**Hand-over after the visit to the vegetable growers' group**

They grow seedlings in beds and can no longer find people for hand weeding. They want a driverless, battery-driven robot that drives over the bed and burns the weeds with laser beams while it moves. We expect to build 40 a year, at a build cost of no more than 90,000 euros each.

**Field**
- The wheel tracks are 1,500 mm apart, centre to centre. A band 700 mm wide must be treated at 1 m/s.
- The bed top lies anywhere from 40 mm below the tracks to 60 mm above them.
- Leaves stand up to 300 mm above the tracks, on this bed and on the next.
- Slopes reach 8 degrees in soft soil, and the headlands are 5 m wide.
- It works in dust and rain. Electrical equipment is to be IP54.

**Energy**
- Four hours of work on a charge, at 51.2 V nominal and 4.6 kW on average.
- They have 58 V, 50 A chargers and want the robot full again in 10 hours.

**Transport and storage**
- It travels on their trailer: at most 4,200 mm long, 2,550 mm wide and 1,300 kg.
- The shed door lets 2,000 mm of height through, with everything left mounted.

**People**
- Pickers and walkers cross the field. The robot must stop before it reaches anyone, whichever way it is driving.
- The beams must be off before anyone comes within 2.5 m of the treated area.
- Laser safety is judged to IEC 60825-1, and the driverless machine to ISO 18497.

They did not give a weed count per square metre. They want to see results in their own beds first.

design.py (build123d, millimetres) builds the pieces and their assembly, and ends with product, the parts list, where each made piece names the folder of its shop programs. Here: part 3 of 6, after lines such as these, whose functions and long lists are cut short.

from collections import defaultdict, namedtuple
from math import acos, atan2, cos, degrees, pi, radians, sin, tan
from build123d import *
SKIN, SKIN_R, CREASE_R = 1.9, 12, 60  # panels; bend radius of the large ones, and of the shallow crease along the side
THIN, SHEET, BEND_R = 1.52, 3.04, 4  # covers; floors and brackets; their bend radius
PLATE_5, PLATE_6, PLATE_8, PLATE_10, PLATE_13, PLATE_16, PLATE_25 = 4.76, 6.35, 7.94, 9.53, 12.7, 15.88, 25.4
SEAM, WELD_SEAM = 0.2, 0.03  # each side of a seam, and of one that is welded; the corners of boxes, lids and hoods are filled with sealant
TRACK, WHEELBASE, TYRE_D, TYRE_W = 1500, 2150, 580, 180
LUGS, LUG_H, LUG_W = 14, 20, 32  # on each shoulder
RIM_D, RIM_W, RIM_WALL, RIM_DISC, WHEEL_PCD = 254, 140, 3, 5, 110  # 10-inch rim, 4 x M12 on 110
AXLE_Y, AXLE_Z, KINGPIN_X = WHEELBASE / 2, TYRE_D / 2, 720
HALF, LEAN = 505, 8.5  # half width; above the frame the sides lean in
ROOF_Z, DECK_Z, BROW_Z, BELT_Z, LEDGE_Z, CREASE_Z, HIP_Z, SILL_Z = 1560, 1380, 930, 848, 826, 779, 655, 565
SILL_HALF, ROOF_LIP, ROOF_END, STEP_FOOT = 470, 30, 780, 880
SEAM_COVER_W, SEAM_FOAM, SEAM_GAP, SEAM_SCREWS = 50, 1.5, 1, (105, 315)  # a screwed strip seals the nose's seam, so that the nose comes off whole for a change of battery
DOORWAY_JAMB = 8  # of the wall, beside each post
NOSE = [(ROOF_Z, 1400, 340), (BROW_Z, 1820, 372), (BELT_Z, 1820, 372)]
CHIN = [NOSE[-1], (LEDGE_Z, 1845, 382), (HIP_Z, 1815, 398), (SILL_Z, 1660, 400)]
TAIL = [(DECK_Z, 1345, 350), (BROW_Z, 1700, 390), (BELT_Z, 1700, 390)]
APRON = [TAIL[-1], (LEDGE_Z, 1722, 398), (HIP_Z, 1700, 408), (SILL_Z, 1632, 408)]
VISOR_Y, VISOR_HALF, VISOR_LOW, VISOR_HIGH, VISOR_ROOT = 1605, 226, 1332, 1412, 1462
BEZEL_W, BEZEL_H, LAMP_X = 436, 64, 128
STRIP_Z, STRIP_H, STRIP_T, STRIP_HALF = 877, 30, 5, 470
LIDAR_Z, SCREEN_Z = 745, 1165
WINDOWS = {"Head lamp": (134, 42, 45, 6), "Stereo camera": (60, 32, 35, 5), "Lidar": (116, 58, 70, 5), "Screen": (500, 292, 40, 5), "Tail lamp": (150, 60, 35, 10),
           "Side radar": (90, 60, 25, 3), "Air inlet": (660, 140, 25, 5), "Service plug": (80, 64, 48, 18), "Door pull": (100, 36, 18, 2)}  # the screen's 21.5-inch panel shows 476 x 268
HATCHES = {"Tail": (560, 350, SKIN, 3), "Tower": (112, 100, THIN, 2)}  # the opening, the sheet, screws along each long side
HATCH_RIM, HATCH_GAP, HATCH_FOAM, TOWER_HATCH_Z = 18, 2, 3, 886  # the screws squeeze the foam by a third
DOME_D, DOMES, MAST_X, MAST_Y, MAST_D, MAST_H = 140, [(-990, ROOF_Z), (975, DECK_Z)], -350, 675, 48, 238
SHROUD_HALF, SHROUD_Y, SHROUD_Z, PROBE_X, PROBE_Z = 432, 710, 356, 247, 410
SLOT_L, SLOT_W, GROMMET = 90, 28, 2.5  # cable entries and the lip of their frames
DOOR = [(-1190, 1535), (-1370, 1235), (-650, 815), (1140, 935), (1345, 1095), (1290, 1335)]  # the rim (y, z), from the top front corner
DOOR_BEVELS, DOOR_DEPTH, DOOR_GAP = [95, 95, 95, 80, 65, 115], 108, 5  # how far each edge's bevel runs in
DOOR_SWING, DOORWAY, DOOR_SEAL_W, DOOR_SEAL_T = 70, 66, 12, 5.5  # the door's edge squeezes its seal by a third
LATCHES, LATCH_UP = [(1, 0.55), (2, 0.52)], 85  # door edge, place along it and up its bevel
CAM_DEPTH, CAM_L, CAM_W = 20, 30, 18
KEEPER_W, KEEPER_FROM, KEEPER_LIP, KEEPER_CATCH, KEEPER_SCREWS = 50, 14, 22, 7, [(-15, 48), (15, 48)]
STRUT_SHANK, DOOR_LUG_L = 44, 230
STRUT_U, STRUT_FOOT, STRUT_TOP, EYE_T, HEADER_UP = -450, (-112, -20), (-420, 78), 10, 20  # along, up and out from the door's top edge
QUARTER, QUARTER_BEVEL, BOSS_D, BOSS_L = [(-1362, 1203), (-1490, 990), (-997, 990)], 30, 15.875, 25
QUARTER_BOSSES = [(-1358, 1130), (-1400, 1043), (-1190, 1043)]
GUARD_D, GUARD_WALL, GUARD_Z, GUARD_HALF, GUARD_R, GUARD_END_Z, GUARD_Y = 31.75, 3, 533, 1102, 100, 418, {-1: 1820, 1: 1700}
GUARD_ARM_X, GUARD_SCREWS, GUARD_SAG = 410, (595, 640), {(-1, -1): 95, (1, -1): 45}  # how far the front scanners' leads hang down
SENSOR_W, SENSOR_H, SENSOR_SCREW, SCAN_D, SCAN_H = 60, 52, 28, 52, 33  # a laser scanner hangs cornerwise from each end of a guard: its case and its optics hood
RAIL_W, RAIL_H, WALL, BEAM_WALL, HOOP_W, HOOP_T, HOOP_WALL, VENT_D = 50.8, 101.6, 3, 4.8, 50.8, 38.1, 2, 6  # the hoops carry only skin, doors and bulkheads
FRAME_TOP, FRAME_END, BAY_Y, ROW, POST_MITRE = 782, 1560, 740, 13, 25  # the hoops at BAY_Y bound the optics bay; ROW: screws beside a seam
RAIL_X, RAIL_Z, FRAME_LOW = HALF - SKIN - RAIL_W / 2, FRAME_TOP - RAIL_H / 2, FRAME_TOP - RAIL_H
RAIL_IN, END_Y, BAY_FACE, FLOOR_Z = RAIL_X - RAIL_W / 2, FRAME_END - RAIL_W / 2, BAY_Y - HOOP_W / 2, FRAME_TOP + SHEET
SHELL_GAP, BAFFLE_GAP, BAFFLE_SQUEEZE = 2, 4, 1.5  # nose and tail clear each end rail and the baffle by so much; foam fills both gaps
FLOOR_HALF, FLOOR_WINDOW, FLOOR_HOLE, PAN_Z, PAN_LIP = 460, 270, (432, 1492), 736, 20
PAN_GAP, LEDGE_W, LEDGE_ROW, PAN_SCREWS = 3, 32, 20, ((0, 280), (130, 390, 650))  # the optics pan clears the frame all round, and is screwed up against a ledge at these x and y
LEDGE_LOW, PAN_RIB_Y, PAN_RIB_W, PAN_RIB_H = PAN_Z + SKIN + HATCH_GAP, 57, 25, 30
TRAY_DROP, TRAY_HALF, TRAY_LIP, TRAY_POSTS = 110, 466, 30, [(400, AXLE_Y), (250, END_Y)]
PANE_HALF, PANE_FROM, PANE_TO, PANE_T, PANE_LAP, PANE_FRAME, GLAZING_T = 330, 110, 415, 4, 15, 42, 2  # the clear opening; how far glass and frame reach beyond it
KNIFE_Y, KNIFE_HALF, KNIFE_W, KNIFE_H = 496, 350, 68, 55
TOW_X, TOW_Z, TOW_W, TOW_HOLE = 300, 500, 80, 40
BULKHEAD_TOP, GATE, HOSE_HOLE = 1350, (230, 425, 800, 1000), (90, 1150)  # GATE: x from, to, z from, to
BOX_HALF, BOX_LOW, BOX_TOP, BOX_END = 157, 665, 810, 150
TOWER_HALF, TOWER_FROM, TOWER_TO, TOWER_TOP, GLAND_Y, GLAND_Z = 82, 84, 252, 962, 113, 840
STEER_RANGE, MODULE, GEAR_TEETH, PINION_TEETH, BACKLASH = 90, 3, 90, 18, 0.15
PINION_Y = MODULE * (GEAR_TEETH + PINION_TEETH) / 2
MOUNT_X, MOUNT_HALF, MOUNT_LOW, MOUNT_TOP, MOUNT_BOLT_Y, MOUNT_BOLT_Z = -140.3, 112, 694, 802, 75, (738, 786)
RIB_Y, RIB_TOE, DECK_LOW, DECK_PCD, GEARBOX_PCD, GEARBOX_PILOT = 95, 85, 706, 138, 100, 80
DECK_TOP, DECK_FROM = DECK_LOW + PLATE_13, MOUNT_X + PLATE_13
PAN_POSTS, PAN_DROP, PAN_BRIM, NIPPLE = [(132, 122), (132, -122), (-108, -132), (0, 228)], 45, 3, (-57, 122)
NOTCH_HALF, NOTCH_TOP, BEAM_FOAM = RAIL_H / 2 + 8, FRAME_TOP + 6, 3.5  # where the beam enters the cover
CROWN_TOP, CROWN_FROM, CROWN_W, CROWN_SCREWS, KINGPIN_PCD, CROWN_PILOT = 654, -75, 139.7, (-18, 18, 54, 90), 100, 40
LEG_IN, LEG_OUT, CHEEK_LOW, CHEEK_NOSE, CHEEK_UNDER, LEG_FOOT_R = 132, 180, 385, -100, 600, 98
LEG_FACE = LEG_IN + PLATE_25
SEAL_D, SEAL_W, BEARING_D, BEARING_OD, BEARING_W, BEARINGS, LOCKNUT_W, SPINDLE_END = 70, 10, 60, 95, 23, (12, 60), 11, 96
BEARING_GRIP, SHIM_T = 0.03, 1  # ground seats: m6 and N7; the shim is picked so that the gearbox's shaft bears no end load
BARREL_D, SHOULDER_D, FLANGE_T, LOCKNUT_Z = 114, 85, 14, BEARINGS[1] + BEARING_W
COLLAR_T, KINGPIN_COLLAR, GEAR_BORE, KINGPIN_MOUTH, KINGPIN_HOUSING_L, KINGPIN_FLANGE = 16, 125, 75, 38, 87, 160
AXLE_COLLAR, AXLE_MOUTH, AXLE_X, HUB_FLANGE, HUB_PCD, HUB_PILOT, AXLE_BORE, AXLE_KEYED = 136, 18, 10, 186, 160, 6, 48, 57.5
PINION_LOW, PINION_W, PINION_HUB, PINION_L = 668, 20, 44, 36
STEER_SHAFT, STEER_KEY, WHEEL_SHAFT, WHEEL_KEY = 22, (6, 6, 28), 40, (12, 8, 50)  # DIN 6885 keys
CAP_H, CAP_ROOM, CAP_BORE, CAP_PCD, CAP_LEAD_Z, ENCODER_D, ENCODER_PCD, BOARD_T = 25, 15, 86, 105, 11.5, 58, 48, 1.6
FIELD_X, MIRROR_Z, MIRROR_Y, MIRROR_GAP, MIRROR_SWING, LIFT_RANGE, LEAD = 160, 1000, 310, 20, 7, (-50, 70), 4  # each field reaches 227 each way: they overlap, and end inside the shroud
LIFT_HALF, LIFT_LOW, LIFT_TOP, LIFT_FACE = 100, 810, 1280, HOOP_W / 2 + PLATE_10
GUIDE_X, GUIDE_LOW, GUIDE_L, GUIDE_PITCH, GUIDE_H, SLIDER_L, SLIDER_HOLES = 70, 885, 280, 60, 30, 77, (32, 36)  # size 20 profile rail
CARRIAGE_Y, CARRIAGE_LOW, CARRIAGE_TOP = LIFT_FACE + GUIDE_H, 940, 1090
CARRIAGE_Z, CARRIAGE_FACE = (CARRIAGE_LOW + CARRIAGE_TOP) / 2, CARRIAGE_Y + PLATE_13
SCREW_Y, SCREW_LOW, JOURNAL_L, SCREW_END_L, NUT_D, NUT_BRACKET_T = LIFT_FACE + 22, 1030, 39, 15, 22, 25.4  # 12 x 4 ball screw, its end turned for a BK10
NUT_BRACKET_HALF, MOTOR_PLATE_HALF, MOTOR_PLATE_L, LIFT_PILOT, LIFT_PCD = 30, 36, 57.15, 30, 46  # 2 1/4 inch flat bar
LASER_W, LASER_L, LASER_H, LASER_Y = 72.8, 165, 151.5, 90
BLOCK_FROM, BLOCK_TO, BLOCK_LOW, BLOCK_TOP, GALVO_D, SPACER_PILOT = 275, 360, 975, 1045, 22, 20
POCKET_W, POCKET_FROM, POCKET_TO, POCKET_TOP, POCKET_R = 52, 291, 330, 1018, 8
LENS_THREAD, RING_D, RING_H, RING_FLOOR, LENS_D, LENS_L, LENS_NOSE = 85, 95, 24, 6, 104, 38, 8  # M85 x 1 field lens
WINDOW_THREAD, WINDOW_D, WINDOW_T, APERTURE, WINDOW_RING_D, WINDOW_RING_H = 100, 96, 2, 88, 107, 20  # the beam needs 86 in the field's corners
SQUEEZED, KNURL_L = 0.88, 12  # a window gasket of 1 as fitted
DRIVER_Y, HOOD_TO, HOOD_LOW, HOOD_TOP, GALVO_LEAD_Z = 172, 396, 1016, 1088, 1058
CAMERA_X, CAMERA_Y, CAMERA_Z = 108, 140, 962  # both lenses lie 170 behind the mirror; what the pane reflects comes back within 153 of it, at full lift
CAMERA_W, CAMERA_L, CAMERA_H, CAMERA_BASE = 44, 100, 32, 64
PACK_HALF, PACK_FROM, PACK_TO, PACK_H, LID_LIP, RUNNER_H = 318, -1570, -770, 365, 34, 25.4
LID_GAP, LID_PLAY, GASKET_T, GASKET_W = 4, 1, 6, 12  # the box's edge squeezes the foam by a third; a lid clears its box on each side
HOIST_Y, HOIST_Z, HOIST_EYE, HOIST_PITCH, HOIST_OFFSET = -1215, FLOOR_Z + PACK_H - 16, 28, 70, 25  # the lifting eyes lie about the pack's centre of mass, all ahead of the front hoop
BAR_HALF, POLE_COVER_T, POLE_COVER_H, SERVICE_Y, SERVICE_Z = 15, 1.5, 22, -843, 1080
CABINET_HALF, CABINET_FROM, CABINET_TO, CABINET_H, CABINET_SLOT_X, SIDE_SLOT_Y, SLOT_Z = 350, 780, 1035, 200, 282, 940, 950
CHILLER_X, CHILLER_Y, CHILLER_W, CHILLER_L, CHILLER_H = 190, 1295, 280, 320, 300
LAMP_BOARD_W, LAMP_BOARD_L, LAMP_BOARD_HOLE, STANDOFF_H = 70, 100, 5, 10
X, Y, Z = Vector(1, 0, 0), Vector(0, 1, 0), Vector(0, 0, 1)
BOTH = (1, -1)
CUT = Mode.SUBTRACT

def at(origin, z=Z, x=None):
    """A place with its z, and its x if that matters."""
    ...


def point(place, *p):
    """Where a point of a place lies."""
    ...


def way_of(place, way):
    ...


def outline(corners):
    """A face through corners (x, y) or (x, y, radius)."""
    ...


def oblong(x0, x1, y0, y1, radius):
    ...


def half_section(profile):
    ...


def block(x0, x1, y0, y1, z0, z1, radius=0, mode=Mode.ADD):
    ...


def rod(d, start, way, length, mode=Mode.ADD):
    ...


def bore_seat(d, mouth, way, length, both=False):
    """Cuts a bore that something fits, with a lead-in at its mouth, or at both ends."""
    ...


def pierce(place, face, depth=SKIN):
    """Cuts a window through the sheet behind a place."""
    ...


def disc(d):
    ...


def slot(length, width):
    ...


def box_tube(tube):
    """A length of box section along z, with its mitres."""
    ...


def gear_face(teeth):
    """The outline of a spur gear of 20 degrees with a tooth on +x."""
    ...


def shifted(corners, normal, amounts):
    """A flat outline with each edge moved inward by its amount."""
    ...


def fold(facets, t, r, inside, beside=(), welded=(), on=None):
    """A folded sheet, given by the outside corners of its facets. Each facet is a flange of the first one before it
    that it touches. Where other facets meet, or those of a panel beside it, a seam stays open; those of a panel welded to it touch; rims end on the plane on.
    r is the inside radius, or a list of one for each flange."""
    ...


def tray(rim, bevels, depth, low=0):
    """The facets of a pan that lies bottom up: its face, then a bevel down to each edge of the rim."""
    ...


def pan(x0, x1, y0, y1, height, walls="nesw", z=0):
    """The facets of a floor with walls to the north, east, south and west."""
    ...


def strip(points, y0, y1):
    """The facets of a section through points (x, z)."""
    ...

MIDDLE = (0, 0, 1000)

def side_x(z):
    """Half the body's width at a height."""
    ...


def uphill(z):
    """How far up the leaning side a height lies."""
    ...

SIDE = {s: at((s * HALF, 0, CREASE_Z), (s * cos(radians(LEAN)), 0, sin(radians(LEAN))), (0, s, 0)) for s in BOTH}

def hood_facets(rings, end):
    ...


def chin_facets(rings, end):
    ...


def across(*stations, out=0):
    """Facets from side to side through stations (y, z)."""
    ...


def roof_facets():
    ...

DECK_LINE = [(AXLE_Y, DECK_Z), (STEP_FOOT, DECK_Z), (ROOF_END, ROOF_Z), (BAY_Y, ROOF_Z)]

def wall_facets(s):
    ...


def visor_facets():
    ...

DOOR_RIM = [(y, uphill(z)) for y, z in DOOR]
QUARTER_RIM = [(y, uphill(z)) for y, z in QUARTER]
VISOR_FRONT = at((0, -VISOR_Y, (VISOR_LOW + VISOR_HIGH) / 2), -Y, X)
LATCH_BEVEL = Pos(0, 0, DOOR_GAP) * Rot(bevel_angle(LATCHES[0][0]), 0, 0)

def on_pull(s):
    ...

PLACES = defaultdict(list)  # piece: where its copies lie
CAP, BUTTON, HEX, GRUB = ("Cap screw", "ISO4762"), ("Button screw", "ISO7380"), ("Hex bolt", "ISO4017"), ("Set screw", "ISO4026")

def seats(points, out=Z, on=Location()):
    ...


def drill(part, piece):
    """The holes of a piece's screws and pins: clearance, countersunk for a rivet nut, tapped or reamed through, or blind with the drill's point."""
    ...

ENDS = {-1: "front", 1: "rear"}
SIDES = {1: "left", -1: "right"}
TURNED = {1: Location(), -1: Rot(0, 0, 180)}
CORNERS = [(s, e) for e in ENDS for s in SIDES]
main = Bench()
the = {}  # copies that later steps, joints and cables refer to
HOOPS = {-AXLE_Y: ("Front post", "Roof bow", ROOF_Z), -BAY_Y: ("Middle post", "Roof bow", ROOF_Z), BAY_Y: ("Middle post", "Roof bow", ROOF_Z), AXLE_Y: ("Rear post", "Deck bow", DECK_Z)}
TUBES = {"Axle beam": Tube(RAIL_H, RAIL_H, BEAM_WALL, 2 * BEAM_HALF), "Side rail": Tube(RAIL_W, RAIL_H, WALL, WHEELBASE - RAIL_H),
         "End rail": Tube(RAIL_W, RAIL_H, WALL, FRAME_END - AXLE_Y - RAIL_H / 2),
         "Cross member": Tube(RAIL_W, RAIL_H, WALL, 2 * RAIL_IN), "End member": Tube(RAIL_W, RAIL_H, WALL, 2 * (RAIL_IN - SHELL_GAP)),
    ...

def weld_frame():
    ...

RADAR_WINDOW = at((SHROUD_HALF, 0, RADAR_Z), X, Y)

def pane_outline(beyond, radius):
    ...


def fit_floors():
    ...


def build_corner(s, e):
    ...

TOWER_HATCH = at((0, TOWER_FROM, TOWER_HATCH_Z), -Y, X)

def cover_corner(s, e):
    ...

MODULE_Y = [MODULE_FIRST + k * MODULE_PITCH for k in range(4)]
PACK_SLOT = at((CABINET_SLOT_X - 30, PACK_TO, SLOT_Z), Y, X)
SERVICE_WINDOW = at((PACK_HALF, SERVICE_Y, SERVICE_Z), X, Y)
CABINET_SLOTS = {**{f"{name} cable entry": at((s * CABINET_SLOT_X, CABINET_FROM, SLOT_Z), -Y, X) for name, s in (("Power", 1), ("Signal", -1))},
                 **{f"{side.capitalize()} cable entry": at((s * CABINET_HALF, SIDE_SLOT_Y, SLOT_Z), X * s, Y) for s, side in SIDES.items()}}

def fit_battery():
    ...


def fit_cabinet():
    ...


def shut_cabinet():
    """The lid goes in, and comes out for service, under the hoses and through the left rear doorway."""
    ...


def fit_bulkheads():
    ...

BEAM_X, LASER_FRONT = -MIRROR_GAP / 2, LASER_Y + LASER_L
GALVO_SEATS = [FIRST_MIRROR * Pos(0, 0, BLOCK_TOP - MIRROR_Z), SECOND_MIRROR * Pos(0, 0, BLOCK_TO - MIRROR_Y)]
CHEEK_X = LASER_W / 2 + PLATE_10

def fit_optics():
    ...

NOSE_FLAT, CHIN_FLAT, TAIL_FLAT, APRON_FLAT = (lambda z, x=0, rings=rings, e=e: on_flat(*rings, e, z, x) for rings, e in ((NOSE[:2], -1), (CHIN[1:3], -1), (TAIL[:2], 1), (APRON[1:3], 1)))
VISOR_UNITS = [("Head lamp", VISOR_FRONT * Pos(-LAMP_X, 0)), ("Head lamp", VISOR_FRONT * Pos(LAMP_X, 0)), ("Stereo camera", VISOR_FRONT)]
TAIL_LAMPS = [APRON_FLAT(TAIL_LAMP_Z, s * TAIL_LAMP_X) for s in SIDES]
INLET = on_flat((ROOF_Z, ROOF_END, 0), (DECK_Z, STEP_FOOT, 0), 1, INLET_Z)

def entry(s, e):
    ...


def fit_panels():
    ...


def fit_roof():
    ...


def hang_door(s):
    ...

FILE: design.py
def fit_guard(e):
    guard = main.aside(ENDS[e] + " guard")
    tube = guard.put("Guard tube", Pos(0, e * GUARD_Y[e], GUARD_Z))
    arms = {s: guard.put(f"{ENDS[e].capitalize()} guard arm", at((s * (GUARD_ARM_X + PLATE_6 / 2) - e * PLATE_6 / 2, 0, 0), X * e, Y * e), Y * -e, 60, weld=tube) for s in SIDES}
    ends = {s: Pos(s * GUARD_HALF, e * GUARD_Y[e], GUARD_END_Z - PLATE_5) for s in SIDES}
    plates = {s: guard.put("Sensor plate", ends[s] * Rot(0, 0, 45), -Z, 40, weld=tube) for s in SIDES}
    for s in SIDES:
        sensor = the["obstacle", s, e] = guard.put("Obstacle sensor", at(ends[s].position, Z, (e, -s, 0)), -Z, 40)
        guard.screw(BUTTON, 5, 12, seats([(0, k * SENSOR_SCREW, PLATE_5) for k in BOTH], on=ends[s]), plates[s], sensor)
    the["edge", e] = guard.put("Safety edge", Pos(0, e * GUARD_Y[e], GUARD_Z) * TURNED[e], Y * e, 40, glue=tube)
    main.fit(guard, -Z, 200)
    for s in SIDES:
        main.screw(CAP, 8, 16, seats([(s * (GUARD_ARM_X + PLATE_6), e * END_Y, z) for z in GUARD_SCREWS], X * s), arms[s], the["lug", s, e])


weld_frame()
fit_floors()
for end in ENDS:
    fit_guard(end)
for corner_signs in CORNERS:
    build_corner(*corner_signs)
fit_battery()
fit_cabinet()
fit_bulkheads()
fit_optics()
fit_panels()
shut_cabinet()
for corner_signs in CORNERS:
    cover_corner(*corner_signs)
for side_sign in SIDES:
    hang_door(side_sign)
fit_roof()


# ================================================================ made pieces: frame
def frame_tube(piece):
    """A frame tube, sawn to length, with the holes of its rivet nuts."""
    with BuildPart() as part:
        box_tube(TUBES[piece])
        drill(part, piece)
    return part.part


def make_axle_beam():
    return frame_tube("Axle beam")


def make_side_rail():
    return frame_tube("Side rail")


def make_end_rail():
    return frame_tube("End rail")


def make_cross_member():
    return frame_tube("Cross member")


def make_end_member():
    return frame_tube("End member")


def make_front_post():
    return frame_tube("Front post")


def make_middle_post():
    return frame_tube("Middle post")


def make_rear_post():
    return frame_tube("Rear post")


def make_roof_bow():
    return frame_tube("Roof bow")


def make_deck_bow():
    return frame_tube("Deck bow")


def make_door_header():
    return frame_tube("Door header")


def make_battery_runner():
    return frame_tube("Battery runner")


def make_carrier_bar():
    return frame_tube("Carrier bar")


def make_carrier_sill():
    return frame_tube("Carrier sill")


def make_carrier_upright():
    return frame_tube("Carrier upright")


def make_carrier_head():
    return frame_tube("Carrier head")


def make_beam_plate():
    with BuildPart() as part:
        extrude(oblong(-MOUNT_HALF, MOUNT_HALF, BOX_LOW, MOUNT_TOP, 8), PLATE_13)
        drill(part, "Beam plate")
    return part.part


def make_guard_lug():
    with BuildPart() as part:
        low = GUARD_SCREWS[0] - 20
        extrude(outline([(-19, FRAME_LOW), (-19, low, 8), (19, low, 8), (19, FRAME_LOW)]), PLATE_8)
        drill(part, "Guard lug")
    return part.part


def make_tow_eye():
    """For towing and lashing; a jack stands under it"""
    with BuildPart() as part:
        with BuildSketch():
            Circle(TOW_W / 2)
            Rectangle(TOW_W, FRAME_LOW - TOW_Z, align=(Align.CENTER, Align.MIN))
            Circle(TOW_HOLE / 2, mode=CUT)
        extrude(amount=PLATE_13)
    return part.part


def make_strut_lug():
    with BuildPart() as part:
        top = HEADER_UP - HOOP_W / 2 - STRUT_FOOT[0]
        extrude(outline([(top, 13), (-14, 13, 8), (-14, -13, 8), (top, -13)]), PLATE_6)
        drill(part, "Strut lug")
    return part.part


def chiller_outlet(x, y, depth):
    """The slots through which a chiller blows its warm air down"""
    for k in range(8):
        extrude(Pos(x + 28 * (k - 3.5), y + 10) * Rot(0, 0, 90) * slot(260, 14), depth, Z, mode=CUT)


def floor_plate(piece):
    with BuildPart() as part:
        block(-FLOOR_HALF, FLOOR_HALF, BAY_FACE + 2, FRAME_END, 0, SHEET, 10)
        if piece == "Rear floor":
            for s in BOTH:
                chiller_outlet(s * CHILLER_X, CHILLER_Y, SHEET)
        else:  # the battery box covers these windows, and its runners bear beside them
            for start, stop in ((-PACK_TO + 12, AXLE_Y - RAIL_H / 2), (AXLE_Y + RAIL_H / 2, FRAME_END - RAIL_W)):
                block(-FLOOR_WINDOW, FLOOR_WINDOW, start, stop, 0, SHEET, 30, CUT)
        drill(part, piece)
    return part.part


def make_front_floor():
    return floor_plate("Front floor")


def make_rear_floor():
    return floor_plate("Rear floor")


def make_optics_pan():
    with BuildPart() as part:
        add(fold(pan(PAN_GAP - RAIL_IN, RAIL_IN - PAN_GAP, PAN_GAP - BAY_FACE, BAY_FACE - PAN_GAP, -PAN_LIP, z=SKIN), SKIN, BEND_R, (0, 0, -20)))
        for e in ENDS:
            pierce(TURNED[e] * Pos(0, 0, SKIN), pane_outline(PANE_LAP + 3, 6))
            for k in BOTH:
                pierce(TURNED[e] * Pos(0, KNIFE_Y, SKIN), knife_inlet(k))
        drill(part, "Optics pan")
    return part.part


def make_pan_rib():
    """An angle across the pan's underside, between the panes."""
    with BuildPart() as part:
        add(fold(strip([(-PAN_RIB_W, 0), (0, 0), (0, -PAN_RIB_H)], LEDGE_W - RAIL_IN, RAIL_IN - LEDGE_W), SKIN, BEND_R, (-10, 0, -10)))
    return part.part


def make_side_ledge():
    with BuildPart() as part:
        block(-LEDGE_W, 0, SEAM - BAY_FACE, BAY_FACE - SEAM, 0, SHEET)
        drill(part, "Side ledge")
    return part.part


def make_end_ledge():
    half = RAIL_IN - LEDGE_W - SEAM
    with BuildPart() as part:
        block(-half, half, -LEDGE_W, 0, 0, SHEET)
        drill(part, "End ledge")
    return part.part


def make_bay_gasket():
    with BuildPart() as part:
        for inset, mode in ((LEDGE_ROW - HATCH_RIM / 2, Mode.ADD), (LEDGE_ROW + HATCH_RIM / 2, CUT)):
            block(inset - RAIL_IN, RAIL_IN - inset, inset - BAY_FACE, BAY_FACE - inset, 0, HATCH_FOAM, 4, mode)
        drill(part, "Bay gasket")
    return part.part


def knife_inlet(k):
    return Pos(k * KNIFE_HALF / 2, 0) * slot(KNIFE_HALF - 70, KNIFE_W / 2)


def make_pane_frame():
    with BuildPart() as part:
        extrude(pane_outline(PANE_FRAME, 10), SHEET)
        extrude(pane_outline(0, 15), SHEET, mode=CUT)
        drill(part, "Pane frame")
    return part.part


def undertray(end, sill):
    """Closes the nose or the tail from below; the tow eyes, the guard's arms and the sensors' cables pass through it."""
    _, y, flat = sill
    half, bevel = SHROUD_HALF - 10, y - 4 - TRAY_HALF + flat
    right = [(half, SHROUD_Y), (half, SHROUD_Y + 12), (TRAY_HALF, SHROUD_Y + 12), (TRAY_HALF, bevel), (flat, y - 4)]
    floor = [(s * x, y, 0) for s in BOTH for x, y in right[::s]]
    with BuildPart() as part:
        add(fold([floor, [floor[0], floor[-1], *((s * half, SHROUD_Y, -TRAY_LIP) for s in (-1, 1))]], SKIN, BEND_R, (0, AXLE_Y, -20)))
        for s in BOTH:
            block(*sorted((s * (GUARD_ARM_X - 6), s * (FLOOR_HOLE[0] + 16))), FLOOR_HOLE[1] - 20, END_Y + 26, -SKIN, 0, 5, CUT)
            block(s * TOW_X - 9, s * TOW_X + 9, AXLE_Y - TOW_W / 2 - 3, AXLE_Y + TOW_W / 2 + 3, -SKIN, 0, 3, CUT)
        if end > 0:  # the chillers' air outlet
            with BuildSketch():
                with Locations((0, CHILLER_Y)), GridLocations(30, 0, 25, 1):
                    SlotOverall(300, 20, 90)
            extrude(amount=-SKIN, mode=CUT)
        drill(part, f"{ENDS[end].capitalize()} undertray")
    return part.part


def make_front_undertray():
    return undertray(-1, CHIN[-1])


def make_rear_undertray():
    return undertray(1, APRON[-1])


def baffle_outline(inset):
    """The body's section under the floor, so far inside the skin and the undertray."""
    right = [(SILL_HALF, SILL_Z), (HALF, HIP_Z), (HALF, FLOOR_Z)]
    side, bottom = SKIN + inset, FRAME_LOW - TRAY_DROP - SILL_Z + inset
    corners = shifted([Vector(s * x, z) for s in BOTH for x, z in right[::s]], Z, [side, side, 0, side, side, bottom])
    return outline([(p.X, p.Y) for p in corners])


def make_air_baffle():
    """Keeps the dusty air under each floor out of the nose and the tail"""
    with BuildPart() as part:
        extrude(baffle_outline(BAFFLE_GAP), SKIN)
        drill(part, "Air baffle")
    return part.part


def make_baffle_seal():
    """It stands out past the baffle's edge; skin and undertray squeeze that lip by over a quarter."""
    with BuildPart() as part:
        extrude(baffle_outline(-BAFFLE_SQUEEZE), GASKET_T)
        extrude(baffle_outline(GASKET_W - BAFFLE_SQUEEZE), GASKET_T, mode=CUT)
    return part.part


def make_rail_seal():
    half = TUBES["End rail"].length / 2
    with BuildPart() as part:
        block(-half, half, -HATCH_RIM / 2, HATCH_RIM / 2, 0, HATCH_FOAM)
        drill(part, "Rail seal")
    return part.part


def make_sill_seal(sill):
    """Shuts the gap between the undertray and the sill, beyond the baffle."""
    _, y, flat = sill
    right = [(SILL_HALF, END_Y), (SILL_HALF, y - SILL_HALF + flat), (flat, y)]
    rim = [Vector(s * x, y) for s in BOTH for x, y in right[::s]]
    outer, inner = (shifted(rim, Z, [inset] * 5 + [0]) for inset in (0.5, HATCH_RIM + 0.5))
    with BuildPart() as part:
        extrude(outline([(p.X, p.Y) for p in (*outer, *inner[::-1])]), -HATCH_FOAM)
    return part.part


def make_shroud_side():
    with BuildPart() as part:
        top = FRAME_LOW - SHEET
        add(fold(strip([(SHROUD_HALF, SHROUD_Z), (SHROUD_HALF, top), (RAIL_X + 18, top)], -SHROUD_Y, SHROUD_Y), SHEET, BEND_R, (0, 0, 2000)))
        pierce(RADAR_WINDOW, window("Side radar"), SHEET)
        drill(part, "Shroud side")
    return part.part


def make_shroud_end():
    with BuildPart() as part:
        top, half = FRAME_LOW - SHEET, SHROUD_HALF - SHEET
        face = [(half, SHROUD_Y, SHROUD_Z), (half, SHROUD_Y, top), (-half, SHROUD_Y, top), (-half, SHROUD_Y, SHROUD_Z)]
        laps = [[(s * half, SHROUD_Y, SHROUD_Z), (s * half, SHROUD_Y, top), (s * half, SHROUD_Y - 35, top - 20), (s * half, SHROUD_Y - 35, SHROUD_Z)] for s in BOTH]
        flange = [(half, SHROUD_Y, top), (half, BAY_Y + 20, top), (-half, BAY_Y + 20, top), (-half, SHROUD_Y, top)]
        add(fold([face, *laps, flange], SHEET, BEND_R, (0, 0, 2000)))
        drill(part, "Shroud end")
    return part.part


def make_bulkhead():
    """Carries the drivers, and spreads their heat."""
    with BuildPart() as part:
        extrude(outline([(s * (side_x(z) - 6), z, 10) for s, z in ((1, FRAME_TOP + 4), (1, BULKHEAD_TOP), (-1, BULKHEAD_TOP), (-1, FRAME_TOP + 4))]), PLATE_5)
        for s in BOTH:
            block(*sorted((s * GATE[0], s * GATE[1])), *GATE[2:], 0, PLATE_5, 15, CUT)
        rod(HOSE_HOLE[0], (0, HOSE_HOLE[1], 0), Z, PLATE_5, CUT)
        drill(part, "Bulkhead")
    return part.part


# ================================================================ made pieces: guards
GUARD_PATH = [(s * GUARD_HALF, 0, z) for s, z in ((-1, GUARD_END_Z - GUARD_Z), (-1, 0), (1, 0), (1, GUARD_END_Z - GUARD_Z))]


def make_guard_tube():
    """Each end has 40 to spare for the bender's clamp, which is trimmed off and not drawn"""
    with BuildPart() as part:
        with BuildLine() as path:
            FilletPolyline(*GUARD_PATH, radius=GUARD_R)
        with BuildSketch(Plane(GUARD_PATH[0])):
            Circle(GUARD_D / 2)
            Circle(GUARD_D / 2 - GUARD_WALL, mode=CUT)
        sweep(path=path.line)
    return part.part


def guard_arm(end):
    with BuildPart() as part:
        back, front, top, tip = END_Y - 20, END_Y + 20, GUARD_SCREWS[1] + 20, GUARD_Y[end] - 3
        extrude(outline([(back, top, 8), (back, GUARD_Z - 19, 20), (tip, GUARD_Z - 19), (tip, GUARD_Z + 19), (front, GUARD_Z + 19, 15), (front, top, 8)]), PLATE_6)
        rod(GUARD_D + 0.1, (GUARD_Y[end], GUARD_Z, 0), Z, PLATE_6, CUT)
        drill(part, f"{ENDS[end].capitalize()} guard arm")
    return part.part


def make_front_guard_arm():
    return guard_arm(-1)


def make_rear_guard_arm():
    return guard_arm(1)


def make_sensor_plate():
    with BuildPart() as part:
        block(-SENSOR_W / 2, SENSOR_W / 2, -SENSOR_W / 2, SENSOR_W / 2, 0, PLATE_5, 6)
        rod(8, (0, 0, 0), Z, PLATE_5, CUT)
        drill(part, "Sensor plate")
    return part.part


# ================================================================ made pieces: steering and legs
def spindle_profile(mouth):
    """Seal land, bearing seats, thread relief and M60 x 2 thread."""
    shoulder, relief, seat = mouth + BEARINGS[0], mouth + LOCKNUT_Z - 5, BEARING_D + BEARING_GRIP
    return [(SEAL_D, shoulder, 1), (seat, shoulder), (seat, relief), (BEARING_D - 3, relief), (BEARING_D - 3, relief + 4.15), (BEARING_D, relief + 4.15), (BEARING_D, mouth + SPINDLE_END, 1.5)]


def bore_profile(length):
    """The two bearing seats with the shoulder between them."""
    inner, seat = BEARINGS[0] + BEARING_W, BEARING_OD - BEARING_GRIP
    return [(seat, length, 1), (seat, BEARINGS[1]), (SHOULDER_D, BEARINGS[1]), (SHOULDER_D, inner), (seat, inner), (seat, 0, 1)]


KINGPIN_L, AXLE_L, HUB_FACE = KINGPIN_MOUTH + SPINDLE_END, AXLE_MOUTH + SPINDLE_END, LEG_IN - AXLE_X - AXLE_MOUTH
SPIGOT_D = BARREL_D - 0.08

KINGPIN = [(0, -4), (CROWN_PILOT - 0.05, -4, 1), (CROWN_PILOT - 0.05, 0), (KINGPIN_COLLAR, 0, 1), (KINGPIN_COLLAR, COLLAR_T, 1), (GEAR_BORE + 0.05, COLLAR_T),
           (GEAR_BORE + 0.05, COLLAR_T + 16, 1), (SEAL_D, COLLAR_T + 16), *spindle_profile(KINGPIN_MOUTH), (6.1, KINGPIN_L), (6.1, KINGPIN_L - 1), (0, KINGPIN_L - 1)]
AXLE = [(AXLE_BORE, -RIM_DISC, 0.5), (SEAL_D - 0.1, -RIM_DISC, 1), (SEAL_D - 0.1, 0), (AXLE_COLLAR, 0, 1), (AXLE_COLLAR, COLLAR_T, 1), (SEAL_D, COLLAR_T),
        *spindle_profile(AXLE_MOUTH), (WHEEL_SHAFT + 0.04, AXLE_L, 1), (WHEEL_SHAFT + 0.04, AXLE_L - AXLE_KEYED), (AXLE_BORE, AXLE_L - AXLE_KEYED)]
KINGPIN_HOUSING = [(KINGPIN_FLANGE, 0, 1), (KINGPIN_FLANGE, FLANGE_T, 1), (SPIGOT_D, FLANGE_T), (SPIGOT_D, KINGPIN_HOUSING_L, 1), *bore_profile(KINGPIN_HOUSING_L)]
HUB_HOUSING = [(BARREL_D, 0, 1), (BARREL_D, HUB_FACE - FLANGE_T), (HUB_FLANGE, HUB_FACE - FLANGE_T, 1), (HUB_FLANGE, HUB_FACE, 1), (SPIGOT_D, HUB_FACE),
               (SPIGOT_D, HUB_FACE + HUB_PILOT, 1), *bore_profile(HUB_FACE + HUB_PILOT)]
PINION_TIP = MODULE * (PINION_TEETH + 2)
PINION = [(STEER_SHAFT + 0.03, 0, 0.5), (PINION_TIP, 0, 1), (PINION_TIP, PINION_W, 1), (PINION_HUB, PINION_W), (PINION_HUB, PINION_L, 1), (STEER_SHAFT + 0.03, PINION_L, 0.5)]
ENCODER_CAP = [(CAP_BORE, -3, 0.5), (BEARING_OD - 0.1, -3, 0.5), (BEARING_OD - 0.1, 0), (SPIGOT_D, 0, 0.5), (SPIGOT_D, CAP_H, 1), (0, CAP_H),
               (0, CAP_ROOM + 1.5), (40, CAP_ROOM + 1.5), (40, CAP_ROOM), (CAP_BORE, CAP_ROOM)]
KEYWAY = {"Steering pinion": (STEER_KEY[0], STEER_SHAFT / 2 + 2.8), "Axle": (WHEEL_KEY[0], WHEEL_SHAFT / 2 + 3.3)}  # width, depth from the axis


def turned(piece, profile):
    """A turned piece with the holes of its screws."""
    with BuildPart() as part:
        revolve(half_section(profile), Axis.Z)
        drill(part, piece)
    return part.part


def make_kingpin():
    return turned("Kingpin", KINGPIN)


def make_kingpin_housing():
    return turned("Kingpin housing", KINGPIN_HOUSING)


def make_hub_housing():
    return turned("Hub housing", HUB_HOUSING)


def make_axle():
    with BuildPart() as part:
        revolve(half_section(AXLE), Axis.Z)
        width, depth = KEYWAY["Axle"]
        block(0, depth, -width / 2, width / 2, AXLE_L - AXLE_KEYED, AXLE_L, mode=CUT)
        drill(part, "Axle")
    return part.part


def make_shaft_washer():
    with BuildPart() as part:
        extrude(disc(AXLE_BORE - 1), PLATE_5, Z)
        drill(part, "Shaft washer")
    return part.part


def make_steering_pinion():
    with BuildPart() as part:
        extrude(gear_face(PINION_TEETH), PINION_L, Z)
        revolve(half_section(PINION), Axis.Z, mode=Mode.INTERSECT)
        width, depth = KEYWAY["Steering pinion"]
        block(0, depth, -width / 2, width / 2, 0, PINION_L, mode=CUT)
        drill(part, "Steering pinion")
    return part.part


def make_steering_gear(teeth=True):
    with BuildPart() as part:
        extrude(gear_face(GEAR_TEETH) if teeth else disc(MODULE * (GEAR_TEETH + 2)), PLATE_16, Z)
        with PolarLocations(94, 6):
            Cylinder(28, 3 * PLATE_16, mode=CUT)
        bore_seat(GEAR_BORE, (0, 0, 0), Z, PLATE_16)
        drill(part, "Steering gear")
    return part.part


def make_encoder_cap():
    with BuildPart() as part:
        revolve(half_section(ENCODER_CAP), Axis.Z)
        drill(part, "Encoder cap")
    return part.part


def make_encoder_board():
    with BuildPart() as part:
        extrude(disc(ENCODER_D), BOARD_T, Z)
        with PolarLocations(ENCODER_PCD / 2, 3, 90):
            Cylinder(1.6, 3 * BOARD_T, mode=CUT)
    return part.part


DECK_BORES = [(BARREL_D, 0), (GEARBOX_PILOT, PINION_Y)]


def make_steering_deck():
    with BuildPart() as part:
        side, end, stem = BOX_HALF - THIN, BOX_END - 6, 58
        extrude(Pos(0, 0, -PLATE_13 / 2) * outline([(DECK_FROM, -side, 8), (side, -side, 12), (side, end, 12), (stem, end, 20), (stem, TOWER_TO - 8, 25),
                                                    (-stem, TOWER_TO - 8, 25), (-stem, end, 20), (DECK_FROM, end, 8)]), PLATE_13)
        for d, y in DECK_BORES:
            bore_seat(d, (0, y, -PLATE_13 / 2), Z, PLATE_13, both=True)
        drill(part, "Steering deck")
    return part.part


def make_steering_flange():
    with BuildPart() as part:
        extrude(oblong(-MOUNT_HALF, MOUNT_HALF, MOUNT_LOW, MOUNT_TOP, 6), PLATE_13)
        drill(part, "Steering flange")
    return part.part


def make_steering_rib():
    with BuildPart() as part:
        extrude(outline([(DECK_FROM + 10, DECK_TOP), (RIB_TOE, DECK_TOP), (RIB_TOE, DECK_TOP + 12), (DECK_FROM + 15, MOUNT_TOP - 10), (DECK_FROM, MOUNT_TOP - 10), (DECK_FROM, DECK_TOP + 10)]), PLATE_8)
    return part.part


def pan_rim(inset, radius):
    """The outline of the gear pan, which stands out beyond the cover's skirt."""
    side, end, stem, tip = (size + PAN_BRIM - inset for size in (BOX_HALF, BOX_END, TOWER_HALF, TOWER_TO))
    return outline([(x, y, radius) for x, y in ((-side, -side), (side, -side), (side, end), (stem, end), (stem, tip), (-stem, tip), (-stem, end), (-side, end))])


def make_gear_pan():
    with BuildPart() as part:
        extrude(pan_rim(0, 5), THIN / 2, both=True)
        Cylinder(KINGPIN_COLLAR / 2 + 2, THIN, mode=CUT)
        drill(part, "Gear pan")
    return part.part


def steering_cover(piece, hand):
    with BuildPart() as part:
        gap = TOWER_HALF - THIN
        top = [Vector(x, hand * y, BOX_TOP) for x, y in ((-gap, BOX_END), (-BOX_HALF, BOX_END), (-BOX_HALF, -BOX_HALF), (BOX_HALF, -BOX_HALF), (BOX_HALF, BOX_END),
                                                         (gap, BOX_END), (gap, TOWER_FROM + THIN), (-gap, TOWER_FROM + THIN))]
        drop = Z * (BOX_LOW - BOX_TOP)
        add(fold([top, *([a, b, b + drop, a + drop] for a, b in zip(top[:5], top[1:6]))], THIN, BEND_R, (0, 0, BOX_LOW)))
        pierce(at((-BOX_HALF, 0, 0), -X, -Y), oblong(-NOTCH_HALF, NOTCH_HALF, BOX_LOW - 20, NOTCH_TOP, 10), THIN)
        drill(part, piece)
    return part.part


def make_steering_cover_a():
    return steering_cover("Steering cover A", 1)


def make_steering_cover_b():
    return steering_cover("Steering cover B", -1)


TOWER_LINE = [(TOWER_FROM, BOX_TOP), (TOWER_FROM, TOWER_TOP), (TOWER_TO, TOWER_TOP), (TOWER_TO, BOX_LOW)]


def make_tower_hood():
    with BuildPart() as part:
        facets = [[(x, y, z) for y, x, z in facet] for facet in strip(TOWER_LINE, THIN - TOWER_HALF, TOWER_HALF - THIN)]
        add(fold(facets, THIN, BEND_R, (0, PINION_Y, BOX_TOP)))
        pierce(TOWER_HATCH, hatch_outline("Tower", 0, 8), THIN)
        drill(part, "Tower hood")
    return part.part


def hatch_outline(name, beyond, radius):
    w, h = HATCHES[name][:2]
    return oblong(-w / 2 - beyond, w / 2 + beyond, -h / 2 - beyond, h / 2 + beyond, radius)


def make_tower_hatch():
    with BuildPart() as part:
        extrude(hatch_outline("Tower", HATCH_RIM, 8), THIN)
        drill(part, "Tower hatch")
    return part.part


def tower_side(piece):
    with BuildPart() as part:
        foot, back, front, low = TOWER_LINE
        extrude(outline([foot, (BOX_END, BOX_TOP), (BOX_END, BOX_LOW), low, (*front, BEND_R + THIN), (*back, BEND_R + THIN)]), THIN)
        drill(part, piece)
    return part.part


def make_tower_side():
    return tower_side("Tower side")


def make_tower_inner_side():
    return tower_side("Tower inner side")


def make_leg_plate():
    with BuildPart() as part:
        with BuildSketch():
            Circle(LEG_FOOT_R)
            Rectangle(CROWN_W, CROWN_TOP - AXLE_Z, align=(Align.CENTER, Align.MIN))
        extrude(amount=PLATE_25)
        bore_seat(BARREL_D, (0, 0, 0), Z, PLATE_25)
        drill(part, "Leg plate")
    return part.part


def make_leg_cheek():
    with BuildPart() as part:
        extrude(outline([(CHEEK_NOSE, CROWN_TOP), (CHEEK_NOSE, CROWN_TOP - 8), (CROWN_SCREWS[0], CHEEK_UNDER, 20), (LEG_IN, CHEEK_UNDER, 20), (LEG_IN, CHEEK_LOW),
                         (LEG_FACE + 6, CHEEK_LOW), (LEG_OUT, CHEEK_LOW + 45, 20), (LEG_OUT, CROWN_TOP, 8)]), PLATE_10)
        drill(part, "Leg cheek")
    return part.part


def make_leg_crown():
    with BuildPart() as part:
        block(CROWN_FROM, LEG_IN, -CROWN_W / 2, CROWN_W / 2, 0, PLATE_25)
        bore_seat(CROWN_PILOT, (0, 0, PLATE_25), -Z, PLATE_25)
        drill(part, "Leg crown")
    return part.part


# ================================================================ made pieces: battery box and cabinet
PACK_END, CABINET_END = (PACK_TO - PACK_FROM) / 2, (CABINET_TO - CABINET_FROM) / 2


def make_battery_tray():
    with BuildPart() as part:
        add(fold(pan(-PACK_HALF, PACK_HALF, PACK_FROM, PACK_TO, PACK_H, "ew"), SKIN, BEND_R, (0, 0, 100)))
        pierce(Pos(0, 0, -FLOOR_Z) * SERVICE_WINDOW, window("Service plug"))
        drill(part, "Battery tray")
    return part.part


def battery_wall(piece):
    with BuildPart() as part:
        half = PACK_HALF - SKIN
        extrude(outline([(-half, SKIN, BEND_R), (half, SKIN, BEND_R), (half, PACK_H), (-half, PACK_H)]), SKIN)
        if piece == "Battery rear wall":
            pierce(Pos(PACK_SLOT.position.X, SLOT_Z - FLOOR_Z, SKIN), slot(SLOT_L, SLOT_W))
        drill(part, piece)
    return part.part


def make_battery_front_wall():
    return battery_wall("Battery front wall")


def make_battery_rear_wall():
    return battery_wall("Battery rear wall")


def make_battery_foot():
    with BuildPart() as part:
        add(fold(strip([(PACK_HALF + 36, 0), (PACK_HALF, 0), (PACK_HALF, 40)], 60 - PACK_END, PACK_END - 60), SHEET, BEND_R, (PACK_HALF + 20, 0, 20)))
        drill(part, "Battery foot")
    return part.part


def make_lifting_lug():
    """Cranked clear of the lid. Shackles go in the outer eyes, and a key through the middle one to the lid's screw."""
    half = HOIST_PITCH + 35
    with BuildPart() as part:
        add(fold(strip([(0, -180), (0, -75), (HOIST_OFFSET, -35), (HOIST_OFFSET, 34)], -half, half), SHEET, BEND_R, (1000, 0, 0)))
        for k in (-1, 0, 1):
            rod(HOIST_EYE, (HOIST_OFFSET, k * HOIST_PITCH, 0), X, SHEET, CUT)
    return part.part


def box_lid(piece, half, end, t):
    with BuildPart() as part:
        x, y = half + LID_PLAY + t, end + LID_PLAY + t
        add(fold(pan(-x, x, -y, y, -LID_LIP, z=t), t, BEND_R, (0, 0, -20)))
        drill(part, piece)
    return part.part


def make_battery_lid():
    return box_lid("Battery lid", PACK_HALF, PACK_END, SKIN)


def make_cabinet_lid():
    return box_lid("Cabinet lid", CABINET_HALF, CABINET_END, THIN)


def make_gasket(half, end):
    with BuildPart() as part:
        block(-half, half, -end, end, 0, GASKET_T, 2)
        block(GASKET_W - half, half - GASKET_W, GASKET_W - end, end - GASKET_W, 0, GASKET_T, 4, CUT)
    return part.part


def make_bus_bar():
    with BuildPart() as part:
        block(-BAR_HALF, BAR_HALF, MODULE_Y[0] - BAR_HALF, MODULE_Y[-1] + BAR_HALF, 0, SHEET, 6)
        drill(part, "Bus bar")
    return part.part


def make_cabinet():
    with BuildPart() as part:
        add(fold(pan(-CABINET_HALF, CABINET_HALF, -CABINET_END, CABINET_END, CABINET_H), THIN, BEND_R, (0, 0, 100)))
        for place in CABINET_SLOTS.values():
            pierce(PLACES["Cabinet"][0].inverse() * place, slot(SLOT_L, SLOT_W), THIN)
        drill(part, "Cabinet")
    return part.part


def make_mounting_plate():
    with BuildPart() as part:
        block(8 - CABINET_HALF, CABINET_HALF - 8, 7 - CABINET_END, CABINET_END - 7, 0, PLATE_6, 6)
        drill(part, "Mounting plate")
    return part.part


def make_lamp_board():
    with BuildPart() as part:
        block(-LAMP_BOARD_W / 2, LAMP_BOARD_W / 2, -LAMP_BOARD_L / 2, LAMP_BOARD_L / 2, 0, BOARD_T)
        with GridLocations(LAMP_BOARD_W - 2 * LAMP_BOARD_HOLE, LAMP_BOARD_L - 2 * LAMP_BOARD_HOLE, 2, 2):
            Cylinder(1.6, 3 * BOARD_T, mode=CUT)
    return part.part


# ================================================================ made pieces: laser head
def make_lift_plate():
    with BuildPart() as part:
        extrude(outline([(-LIFT_HALF, LIFT_LOW, 10), (LIFT_HALF, LIFT_LOW, 10), (LIFT_HALF, LIFT_TOP, 20), (-LIFT_HALF, LIFT_TOP, 20)]), PLATE_10)
        block(-35, 35, GUIDE_LOW, GUIDE_LOW + GUIDE_L, 0, PLATE_10, 20, CUT)
        drill(part, "Lift plate")
    return part.part


def make_carriage():
    with BuildPart() as part:
        block(-LIFT_HALF, LIFT_HALF, CARRIAGE_LOW, CARRIAGE_TOP, 0, PLATE_13, 10)
        drill(part, "Carriage")
    return part.part


def make_cradle_cheek():
    with BuildPart() as part:
        extrude(outline([(CARRIAGE_FACE, CARRIAGE_LOW), (LASER_FRONT - 8, CARRIAGE_LOW, 8), (LASER_FRONT + 8, BLOCK_LOW + 3, 8), (BLOCK_TO, BLOCK_LOW + 3, 6), (BLOCK_TO, BLOCK_TOP, 6),
                         (BLOCK_FROM, BLOCK_TOP, 8), (LASER_FRONT - 8, CARRIAGE_TOP, 8), (CARRIAGE_FACE, CARRIAGE_TOP)]), PLATE_10)
        drill(part, "Cradle cheek")
    return part.part


NUT_BRACKET = (-NUT_BRACKET_HALF, NUT_BRACKET_HALF, CARRIAGE_FACE - SCREW_Y - HOOP_T, CARRIAGE_FACE - SCREW_Y)
MOTOR_PLATE = (-MOTOR_PLATE_HALF, MOTOR_PLATE_HALF, HOOP_W / 2 - SCREW_Y, HOOP_W / 2 - SCREW_Y + MOTOR_PLATE_L)


def make_nut_bracket():
    with BuildPart() as part:
        block(*NUT_BRACKET, 0, NUT_BRACKET_T)
        bore_seat(NUT_D, (0, 0, NUT_BRACKET_T), -Z, NUT_BRACKET_T)
        drill(part, "Nut bracket")
    return part.part


def make_motor_plate():
    with BuildPart() as part:
        block(*MOTOR_PLATE, 0, PLATE_13)
        bore_seat(LIFT_PILOT, (0, 0, PLATE_13), -Z, PLATE_13)
        drill(part, "Motor plate")
    return part.part


SCANNER_BORES = [*((GALVO_D, seat.position, way_of(seat, -Z), 40) for seat in GALVO_SEATS), (SPACER_PILOT, Vector(BEAM_X, BLOCK_FROM, MIRROR_Z), Y, 26)]


def make_scanner_block():
    with BuildPart() as part:
        block(-LASER_W / 2, LASER_W / 2, BLOCK_FROM, BLOCK_TO, BLOCK_LOW, BLOCK_TOP)
        block(-POCKET_W / 2, POCKET_W / 2, POCKET_FROM, POCKET_TO, BLOCK_LOW, POCKET_TOP, POCKET_R, CUT)
        for bore in SCANNER_BORES:
            bore_seat(*bore)
        drill(part, "Scanner block")
    return part.part


SPACER_L = BLOCK_FROM - LASER_FRONT
BEAM_SPACER = [(14, -2), (SPACER_PILOT - 0.05, -2, 0.5), (SPACER_PILOT - 0.05, 0), (50, 0, 0.5), (50, 6, 0.5), (26, 6), (26, SPACER_L, 0.5),
               (SPACER_PILOT - 0.05, SPACER_L), (SPACER_PILOT - 0.05, SPACER_L + 6, 0.5), (14, SPACER_L + 6)]
LENS_RING = [(44, 0, 0.5), (RING_D, 0, 1), (RING_D, RING_H, 1), (LENS_THREAD, RING_H, 0.5), (LENS_THREAD, RING_H - 12), (LENS_THREAD - 1, RING_H - 12), (LENS_THREAD - 1, RING_FLOOR), (44, RING_FLOOR)]
WINDOW_RELIEF, WINDOW_SEAT = (5.5, 7.5), LENS_NOSE + WINDOW_T + 2 * SQUEEZED
WINDOW_RING = [(WINDOW_THREAD, 0, 0.5), (WINDOW_RING_D, 0, 0.5), (WINDOW_RING_D, WINDOW_RING_H, 1), (APERTURE, WINDOW_RING_H, 1.5), (APERTURE, WINDOW_SEAT),
               (WINDOW_D + 0.2, WINDOW_SEAT), (WINDOW_D + 0.2, WINDOW_RELIEF[1]), *((WINDOW_THREAD + 0.4, z) for z in WINDOW_RELIEF[::-1]), (WINDOW_THREAD, WINDOW_RELIEF[0])]


def make_beam_spacer():
    return turned("Beam spacer", BEAM_SPACER)


def make_lens_ring():
    return turned("Lens ring", LENS_RING)


def make_window_ring():
    """Knurled for the hand, with four holes for a hook spanner."""
    return turned("Window ring", WINDOW_RING)


def make_scanner_hood():
    with BuildPart() as part:
        half = CHEEK_X + SKIN
        add(fold(pan(-half, half, LASER_FRONT + 10, HOOD_TO, HOOD_LOW - HOOD_TOP, "new"), SKIN, BEND_R, (0, MIRROR_Y, -20)))
        drill(part, "Scanner hood")
    return part.part


def make_camera_bracket():
    with BuildPart() as part:
        add(fold(strip([(CAMERA_X - CHEEK_X + CAMERA_L / 2 + 4, 0), (0, 0), (0, CARRIAGE_Z - CAMERA_Z + 12)], -CAMERA_W / 2 - 2, CAMERA_W / 2 + 2), SHEET, BEND_R, (30, 0, 30)))
        for k in BOTH:
            rod(28, (CAMERA_X - CHEEK_X + k * CAMERA_BASE / 2, 0, 0), Z, SHEET, CUT)
        drill(part, "Camera bracket")
    return part.part


# ================================================================ made pieces: panels and doors
def window(piece):
    w, h = WINDOWS[piece][:2]
    return oblong(-w / 2, w / 2, -h / 2, h / 2, 7)


def neighbours():
    return [*wall_facets(1), *wall_facets(-1), *roof_facets(), *across(*DECK_LINE)]


def make_nose():
    with BuildPart() as part:
        add(fold(hood_facets(NOSE, -1), SKIN, SKIN_R, MIDDLE, neighbours(), chin_facets(CHIN, -1)))
        rise = (NOSE_FLAT(VISOR_ROOT).position - NOSE_FLAT(VISOR_LOW).position).length
        pierce(NOSE_FLAT(VISOR_LOW), oblong(11 - VISOR_HALF, VISOR_HALF - 11, 10, rise - 15, 4))
        pierce(at((-300, -NOSE[2][1], STRIP_Z), -Y), disc(10))
        drill(part, "Nose")
    return part.part


def make_tail():
    with BuildPart() as part:
        add(fold(hood_facets(TAIL, 1), SKIN, SKIN_R, MIDDLE, neighbours(), chin_facets(APRON, 1)))
        pierce(TAIL_FLAT(SCREEN_Z), hatch_outline("Tail", 0, 12))
        drill(part, "Tail")
    return part.part


def make_tail_hatch():
    with BuildPart() as part:
        extrude(hatch_outline("Tail", HATCH_RIM, 12), SKIN)
        pierce(Pos(0, 0, SKIN), window("Screen"))
        drill(part, "Tail hatch")
    return part.part


def make_chin():
    with BuildPart() as part:
        add(fold(chin_facets(CHIN, -1), SKIN, SKIN_R, (0, 0, RAIL_Z), welded=hood_facets(NOSE, -1)))
        pierce(CHIN_FLAT(LIDAR_Z), window("Lidar"))
        drill(part, "Chin")
    return part.part


def make_apron():
    with BuildPart() as part:
        add(fold(chin_facets(APRON, 1), SKIN, SKIN_R, (0, 0, RAIL_Z), welded=hood_facets(TAIL, 1)))
        for lamp in TAIL_LAMPS:
            pierce(lamp, window("Tail lamp"))
        drill(part, "Apron")
    return part.part


def make_visor():
    with BuildPart() as part:
        add(fold(visor_facets(), SKIN, BEND_R, VISOR_FRONT.position + Y * 30, on=Plane(NOSE_FLAT(VISOR_LOW))))
        for piece, place in VISOR_UNITS:
            pierce(place, window(piece))
        drill(part, "Visor")
    return part.part


def make_lamp_bezel():
    with BuildPart() as part:
        block(-BEZEL_W / 2, BEZEL_W / 2, -BEZEL_H / 2, BEZEL_H / 2, 0, SKIN, 6)
        for piece, place in VISOR_UNITS:
            pierce(Pos(place.position.X, 0, SKIN), window(piece))
        drill(part, "Lamp bezel")
    return part.part


def make_roof():
    with BuildPart() as part:
        add(fold(roof_facets(), SKIN, SKIN_R, MIDDLE))
        drill(part, "Roof")
    return part.part


def seam_strip(piece, t):
    half = side_x(ROOF_Z) - SKIN_R
    with BuildPart() as part:
        block(-half, half, -SEAM_COVER_W / 2, SEAM_COVER_W / 2, 0, t, 5)
        drill(part, piece)
    return part.part


def make_seam_cover():
    return seam_strip("Seam cover", SHEET)


def make_seam_gasket():
    return seam_strip("Seam gasket", SEAM_FOAM)


def make_rear_deck():
    with BuildPart() as part:
        add(fold(across(*DECK_LINE), SKIN, SKIN_R, MIDDLE, [*wall_facets(1), *wall_facets(-1), *roof_facets()]))
        pierce(INLET, window("Air inlet"))
        drill(part, "Rear deck")
    return part.part


def make_dome_plate():
    with BuildPart() as part:
        extrude(disc(100), SHEET, Z)
        drill(part, "Dome plate")
    return part.part


def make_mast_plate():
    with BuildPart() as part:
        block(-24, 96, -120, BAY_FACE - MAST_Y - 3, 0, SHEET, 10)
        drill(part, "Mast plate")
    return part.part


def door_rim(s, insets):
    rim = shifted([Vector(y, up) for y, up in DOOR_RIM], Z, insets)
    return outline([(s * p.X, p.Y) for p in rim])


def side_wall(s):
    with BuildPart() as part:
        add(fold(wall_facets(s), SKIN, [CREASE_R, 2 * SKIN_R], MIDDLE, across(*DECK_LINE) + roof_facets()))
        posts = list(HOOPS)
        for start, stop in zip(posts, posts[1:]):
            bay = Pos(s * (start + stop) / 2, 400) * Face.make_rect(stop - start - HOOP_W - 2 * DOORWAY_JAMB, 1000)
            doorway = (door_rim(s, [DOORWAY] * len(DOOR)) & bay).faces()[0]
            pierce(SIDE[s], doorway.fillet_2d(15, doorway.vertices()))
        for e in ENDS:
            pierce(entry(s, e), slot(SLOT_L, SLOT_W))
        drill(part, f"{SIDES[s].capitalize()} wall")
    return part.part


def make_left_wall():
    return side_wall(1)


def make_right_wall():
    return side_wall(-1)


def door_shell(s):
    """Its six corners are TIG welded on a backing bar, notches and all, and dressed flush: they carry the twist from the pull to the gas spring."""
    with BuildPart() as part:
        add(fold(tray(DOOR_RIM, DOOR_BEVELS, DOOR_DEPTH, DOOR_GAP), SKIN, SKIN_R, (0, 400, 0)))
        pierce(SIDE[1].inverse() * on_pull(1), window("Door pull"))
        if s < 0:
            mirror(about=Plane.YZ, mode=Mode.REPLACE)
        drill(part, f"{SIDES[s].capitalize()} door")
    return part.part


def make_left_door():
    return door_shell(1)


def make_right_door():
    return door_shell(-1)


def quarter_panel(s):
    with BuildPart() as part:
        add(fold(tray(QUARTER_RIM, [QUARTER_BEVEL] * 3, BOSS_L + SKIN), SKIN, BEND_R, (QUARTER[0][0], uphill(QUARTER_BOSSES[1][1]), 0), on=Plane.XY))
        if s < 0:
            mirror(about=Plane.YZ, mode=Mode.REPLACE)
    return part.part


def make_left_quarter_panel():
    return quarter_panel(1)


def make_right_quarter_panel():
    return quarter_panel(-1)


def make_panel_boss():
    with BuildPart() as part:
        rod(BOSS_D, (0, 0, 0), Z, BOSS_L)
        drill(part, "Panel boss")
    return part.part


def make_door_lug():
    """A rib that spreads the gas spring's push over the door's skin."""
    with BuildPart() as part:
        top = DOOR_DEPTH - SKIN - STRUT_TOP[1]
        add(fold(strip([(-45, top), (0, top), (0, -14)], -DOOR_LUG_L / 2, DOOR_LUG_L / 2), SHEET, BEND_R, (-20, 0, 0)))
        drill(part, "Door lug")
    return part.part


def make_latch_keeper():
    """Its lip lies square to the door's travel. The cam turns on the slanting bevel, so its nose rises under the lip, draws the door onto its seal, and stops on dead centre."""
    nose = point(LATCH_BEVEL, 0, LATCH_UP + CAM_L, -CAM_DEPTH)
    tip, top = nose.Y - KEEPER_CATCH, nose.Z + SHEET
    line = [(KEEPER_FROM, 0), (tip + KEEPER_LIP, 0), (tip + KEEPER_LIP, top), (tip, top)]
    with BuildPart() as part:
        add(fold([[(x, y, z) for y, x, z in facet] for facet in strip(line, -KEEPER_W / 2, KEEPER_W / 2)], SHEET, BEND_R, (0, tip, top / 2)))
        drill(part, "Latch keeper")
    return part.part


# ================================================================ bought pieces: running gear
def make_tyre():
    """6.50-10 tractor tyre with chevron lugs."""
    top, half, bead = TYRE_D / 2, TYRE_W / 2, RIM_D / 2
    right = [(bead, RIM_W / 2), (bead + 16, RIM_W / 2), (bead + 45, half - 4), (top - 70, half - 2), (top - 42, half - 10), (top - LUG_H - 5, half - 32)]
    inner = [(bead, RIM_W / 2 - 16), (bead + 20, RIM_W / 2 - 10), (bead + 48, half - 12), (top - 70, half - 10), (top - 48, half - 18), (top - LUG_H - 14, half - 38)]
    carcass = [*right, (top - LUG_H, 0), *((r, -z) for r, z in right[::-1]), *((r, -z) for r, z in inner), (top - LUG_H - 9, 0), *inner[::-1]]
    # A lug's sections from the middle to the shoulder: degrees round the tyre, then radius and z of its crest and of its root.
    stations = [(7.5, top, -12, top - LUG_H - 6, -12), (1.5, top - 0.5, 20, top - LUG_H - 7, 18), (-2, top - 3, 48, top - LUG_H - 8, 44),
                (-4.5, top - 10, half - 14, top - 34, half - 26), (-5.5, top - 30, half, top - 46, half - 15), (-6, top - 66, half, top - 69, half - 7)]
    with BuildPart() as lug:
        loft([Rot(0, 0, turn) * Face(Wire.make_polygon([(r0, -LUG_W / 2, z0), (r0, LUG_W / 2, z0), (r1, LUG_W / 2 + 4, z1), (r1, -LUG_W / 2 - 4, z1)]))
              for turn, r0, z0, r1, z1 in stations], ruled=True)
    with BuildPart() as part:
        revolve(half_section([(2 * r, z) for r, z in carcass]), Axis.Z)
        other = lug.part.mirror(Plane.XY).rotate(Axis.Z, 180 / LUGS)
        add([shape.rotate(Axis.Z, 360 * k / LUGS + 180) for k in range(LUGS) for shape in (lug.part, other)])
    return part.part
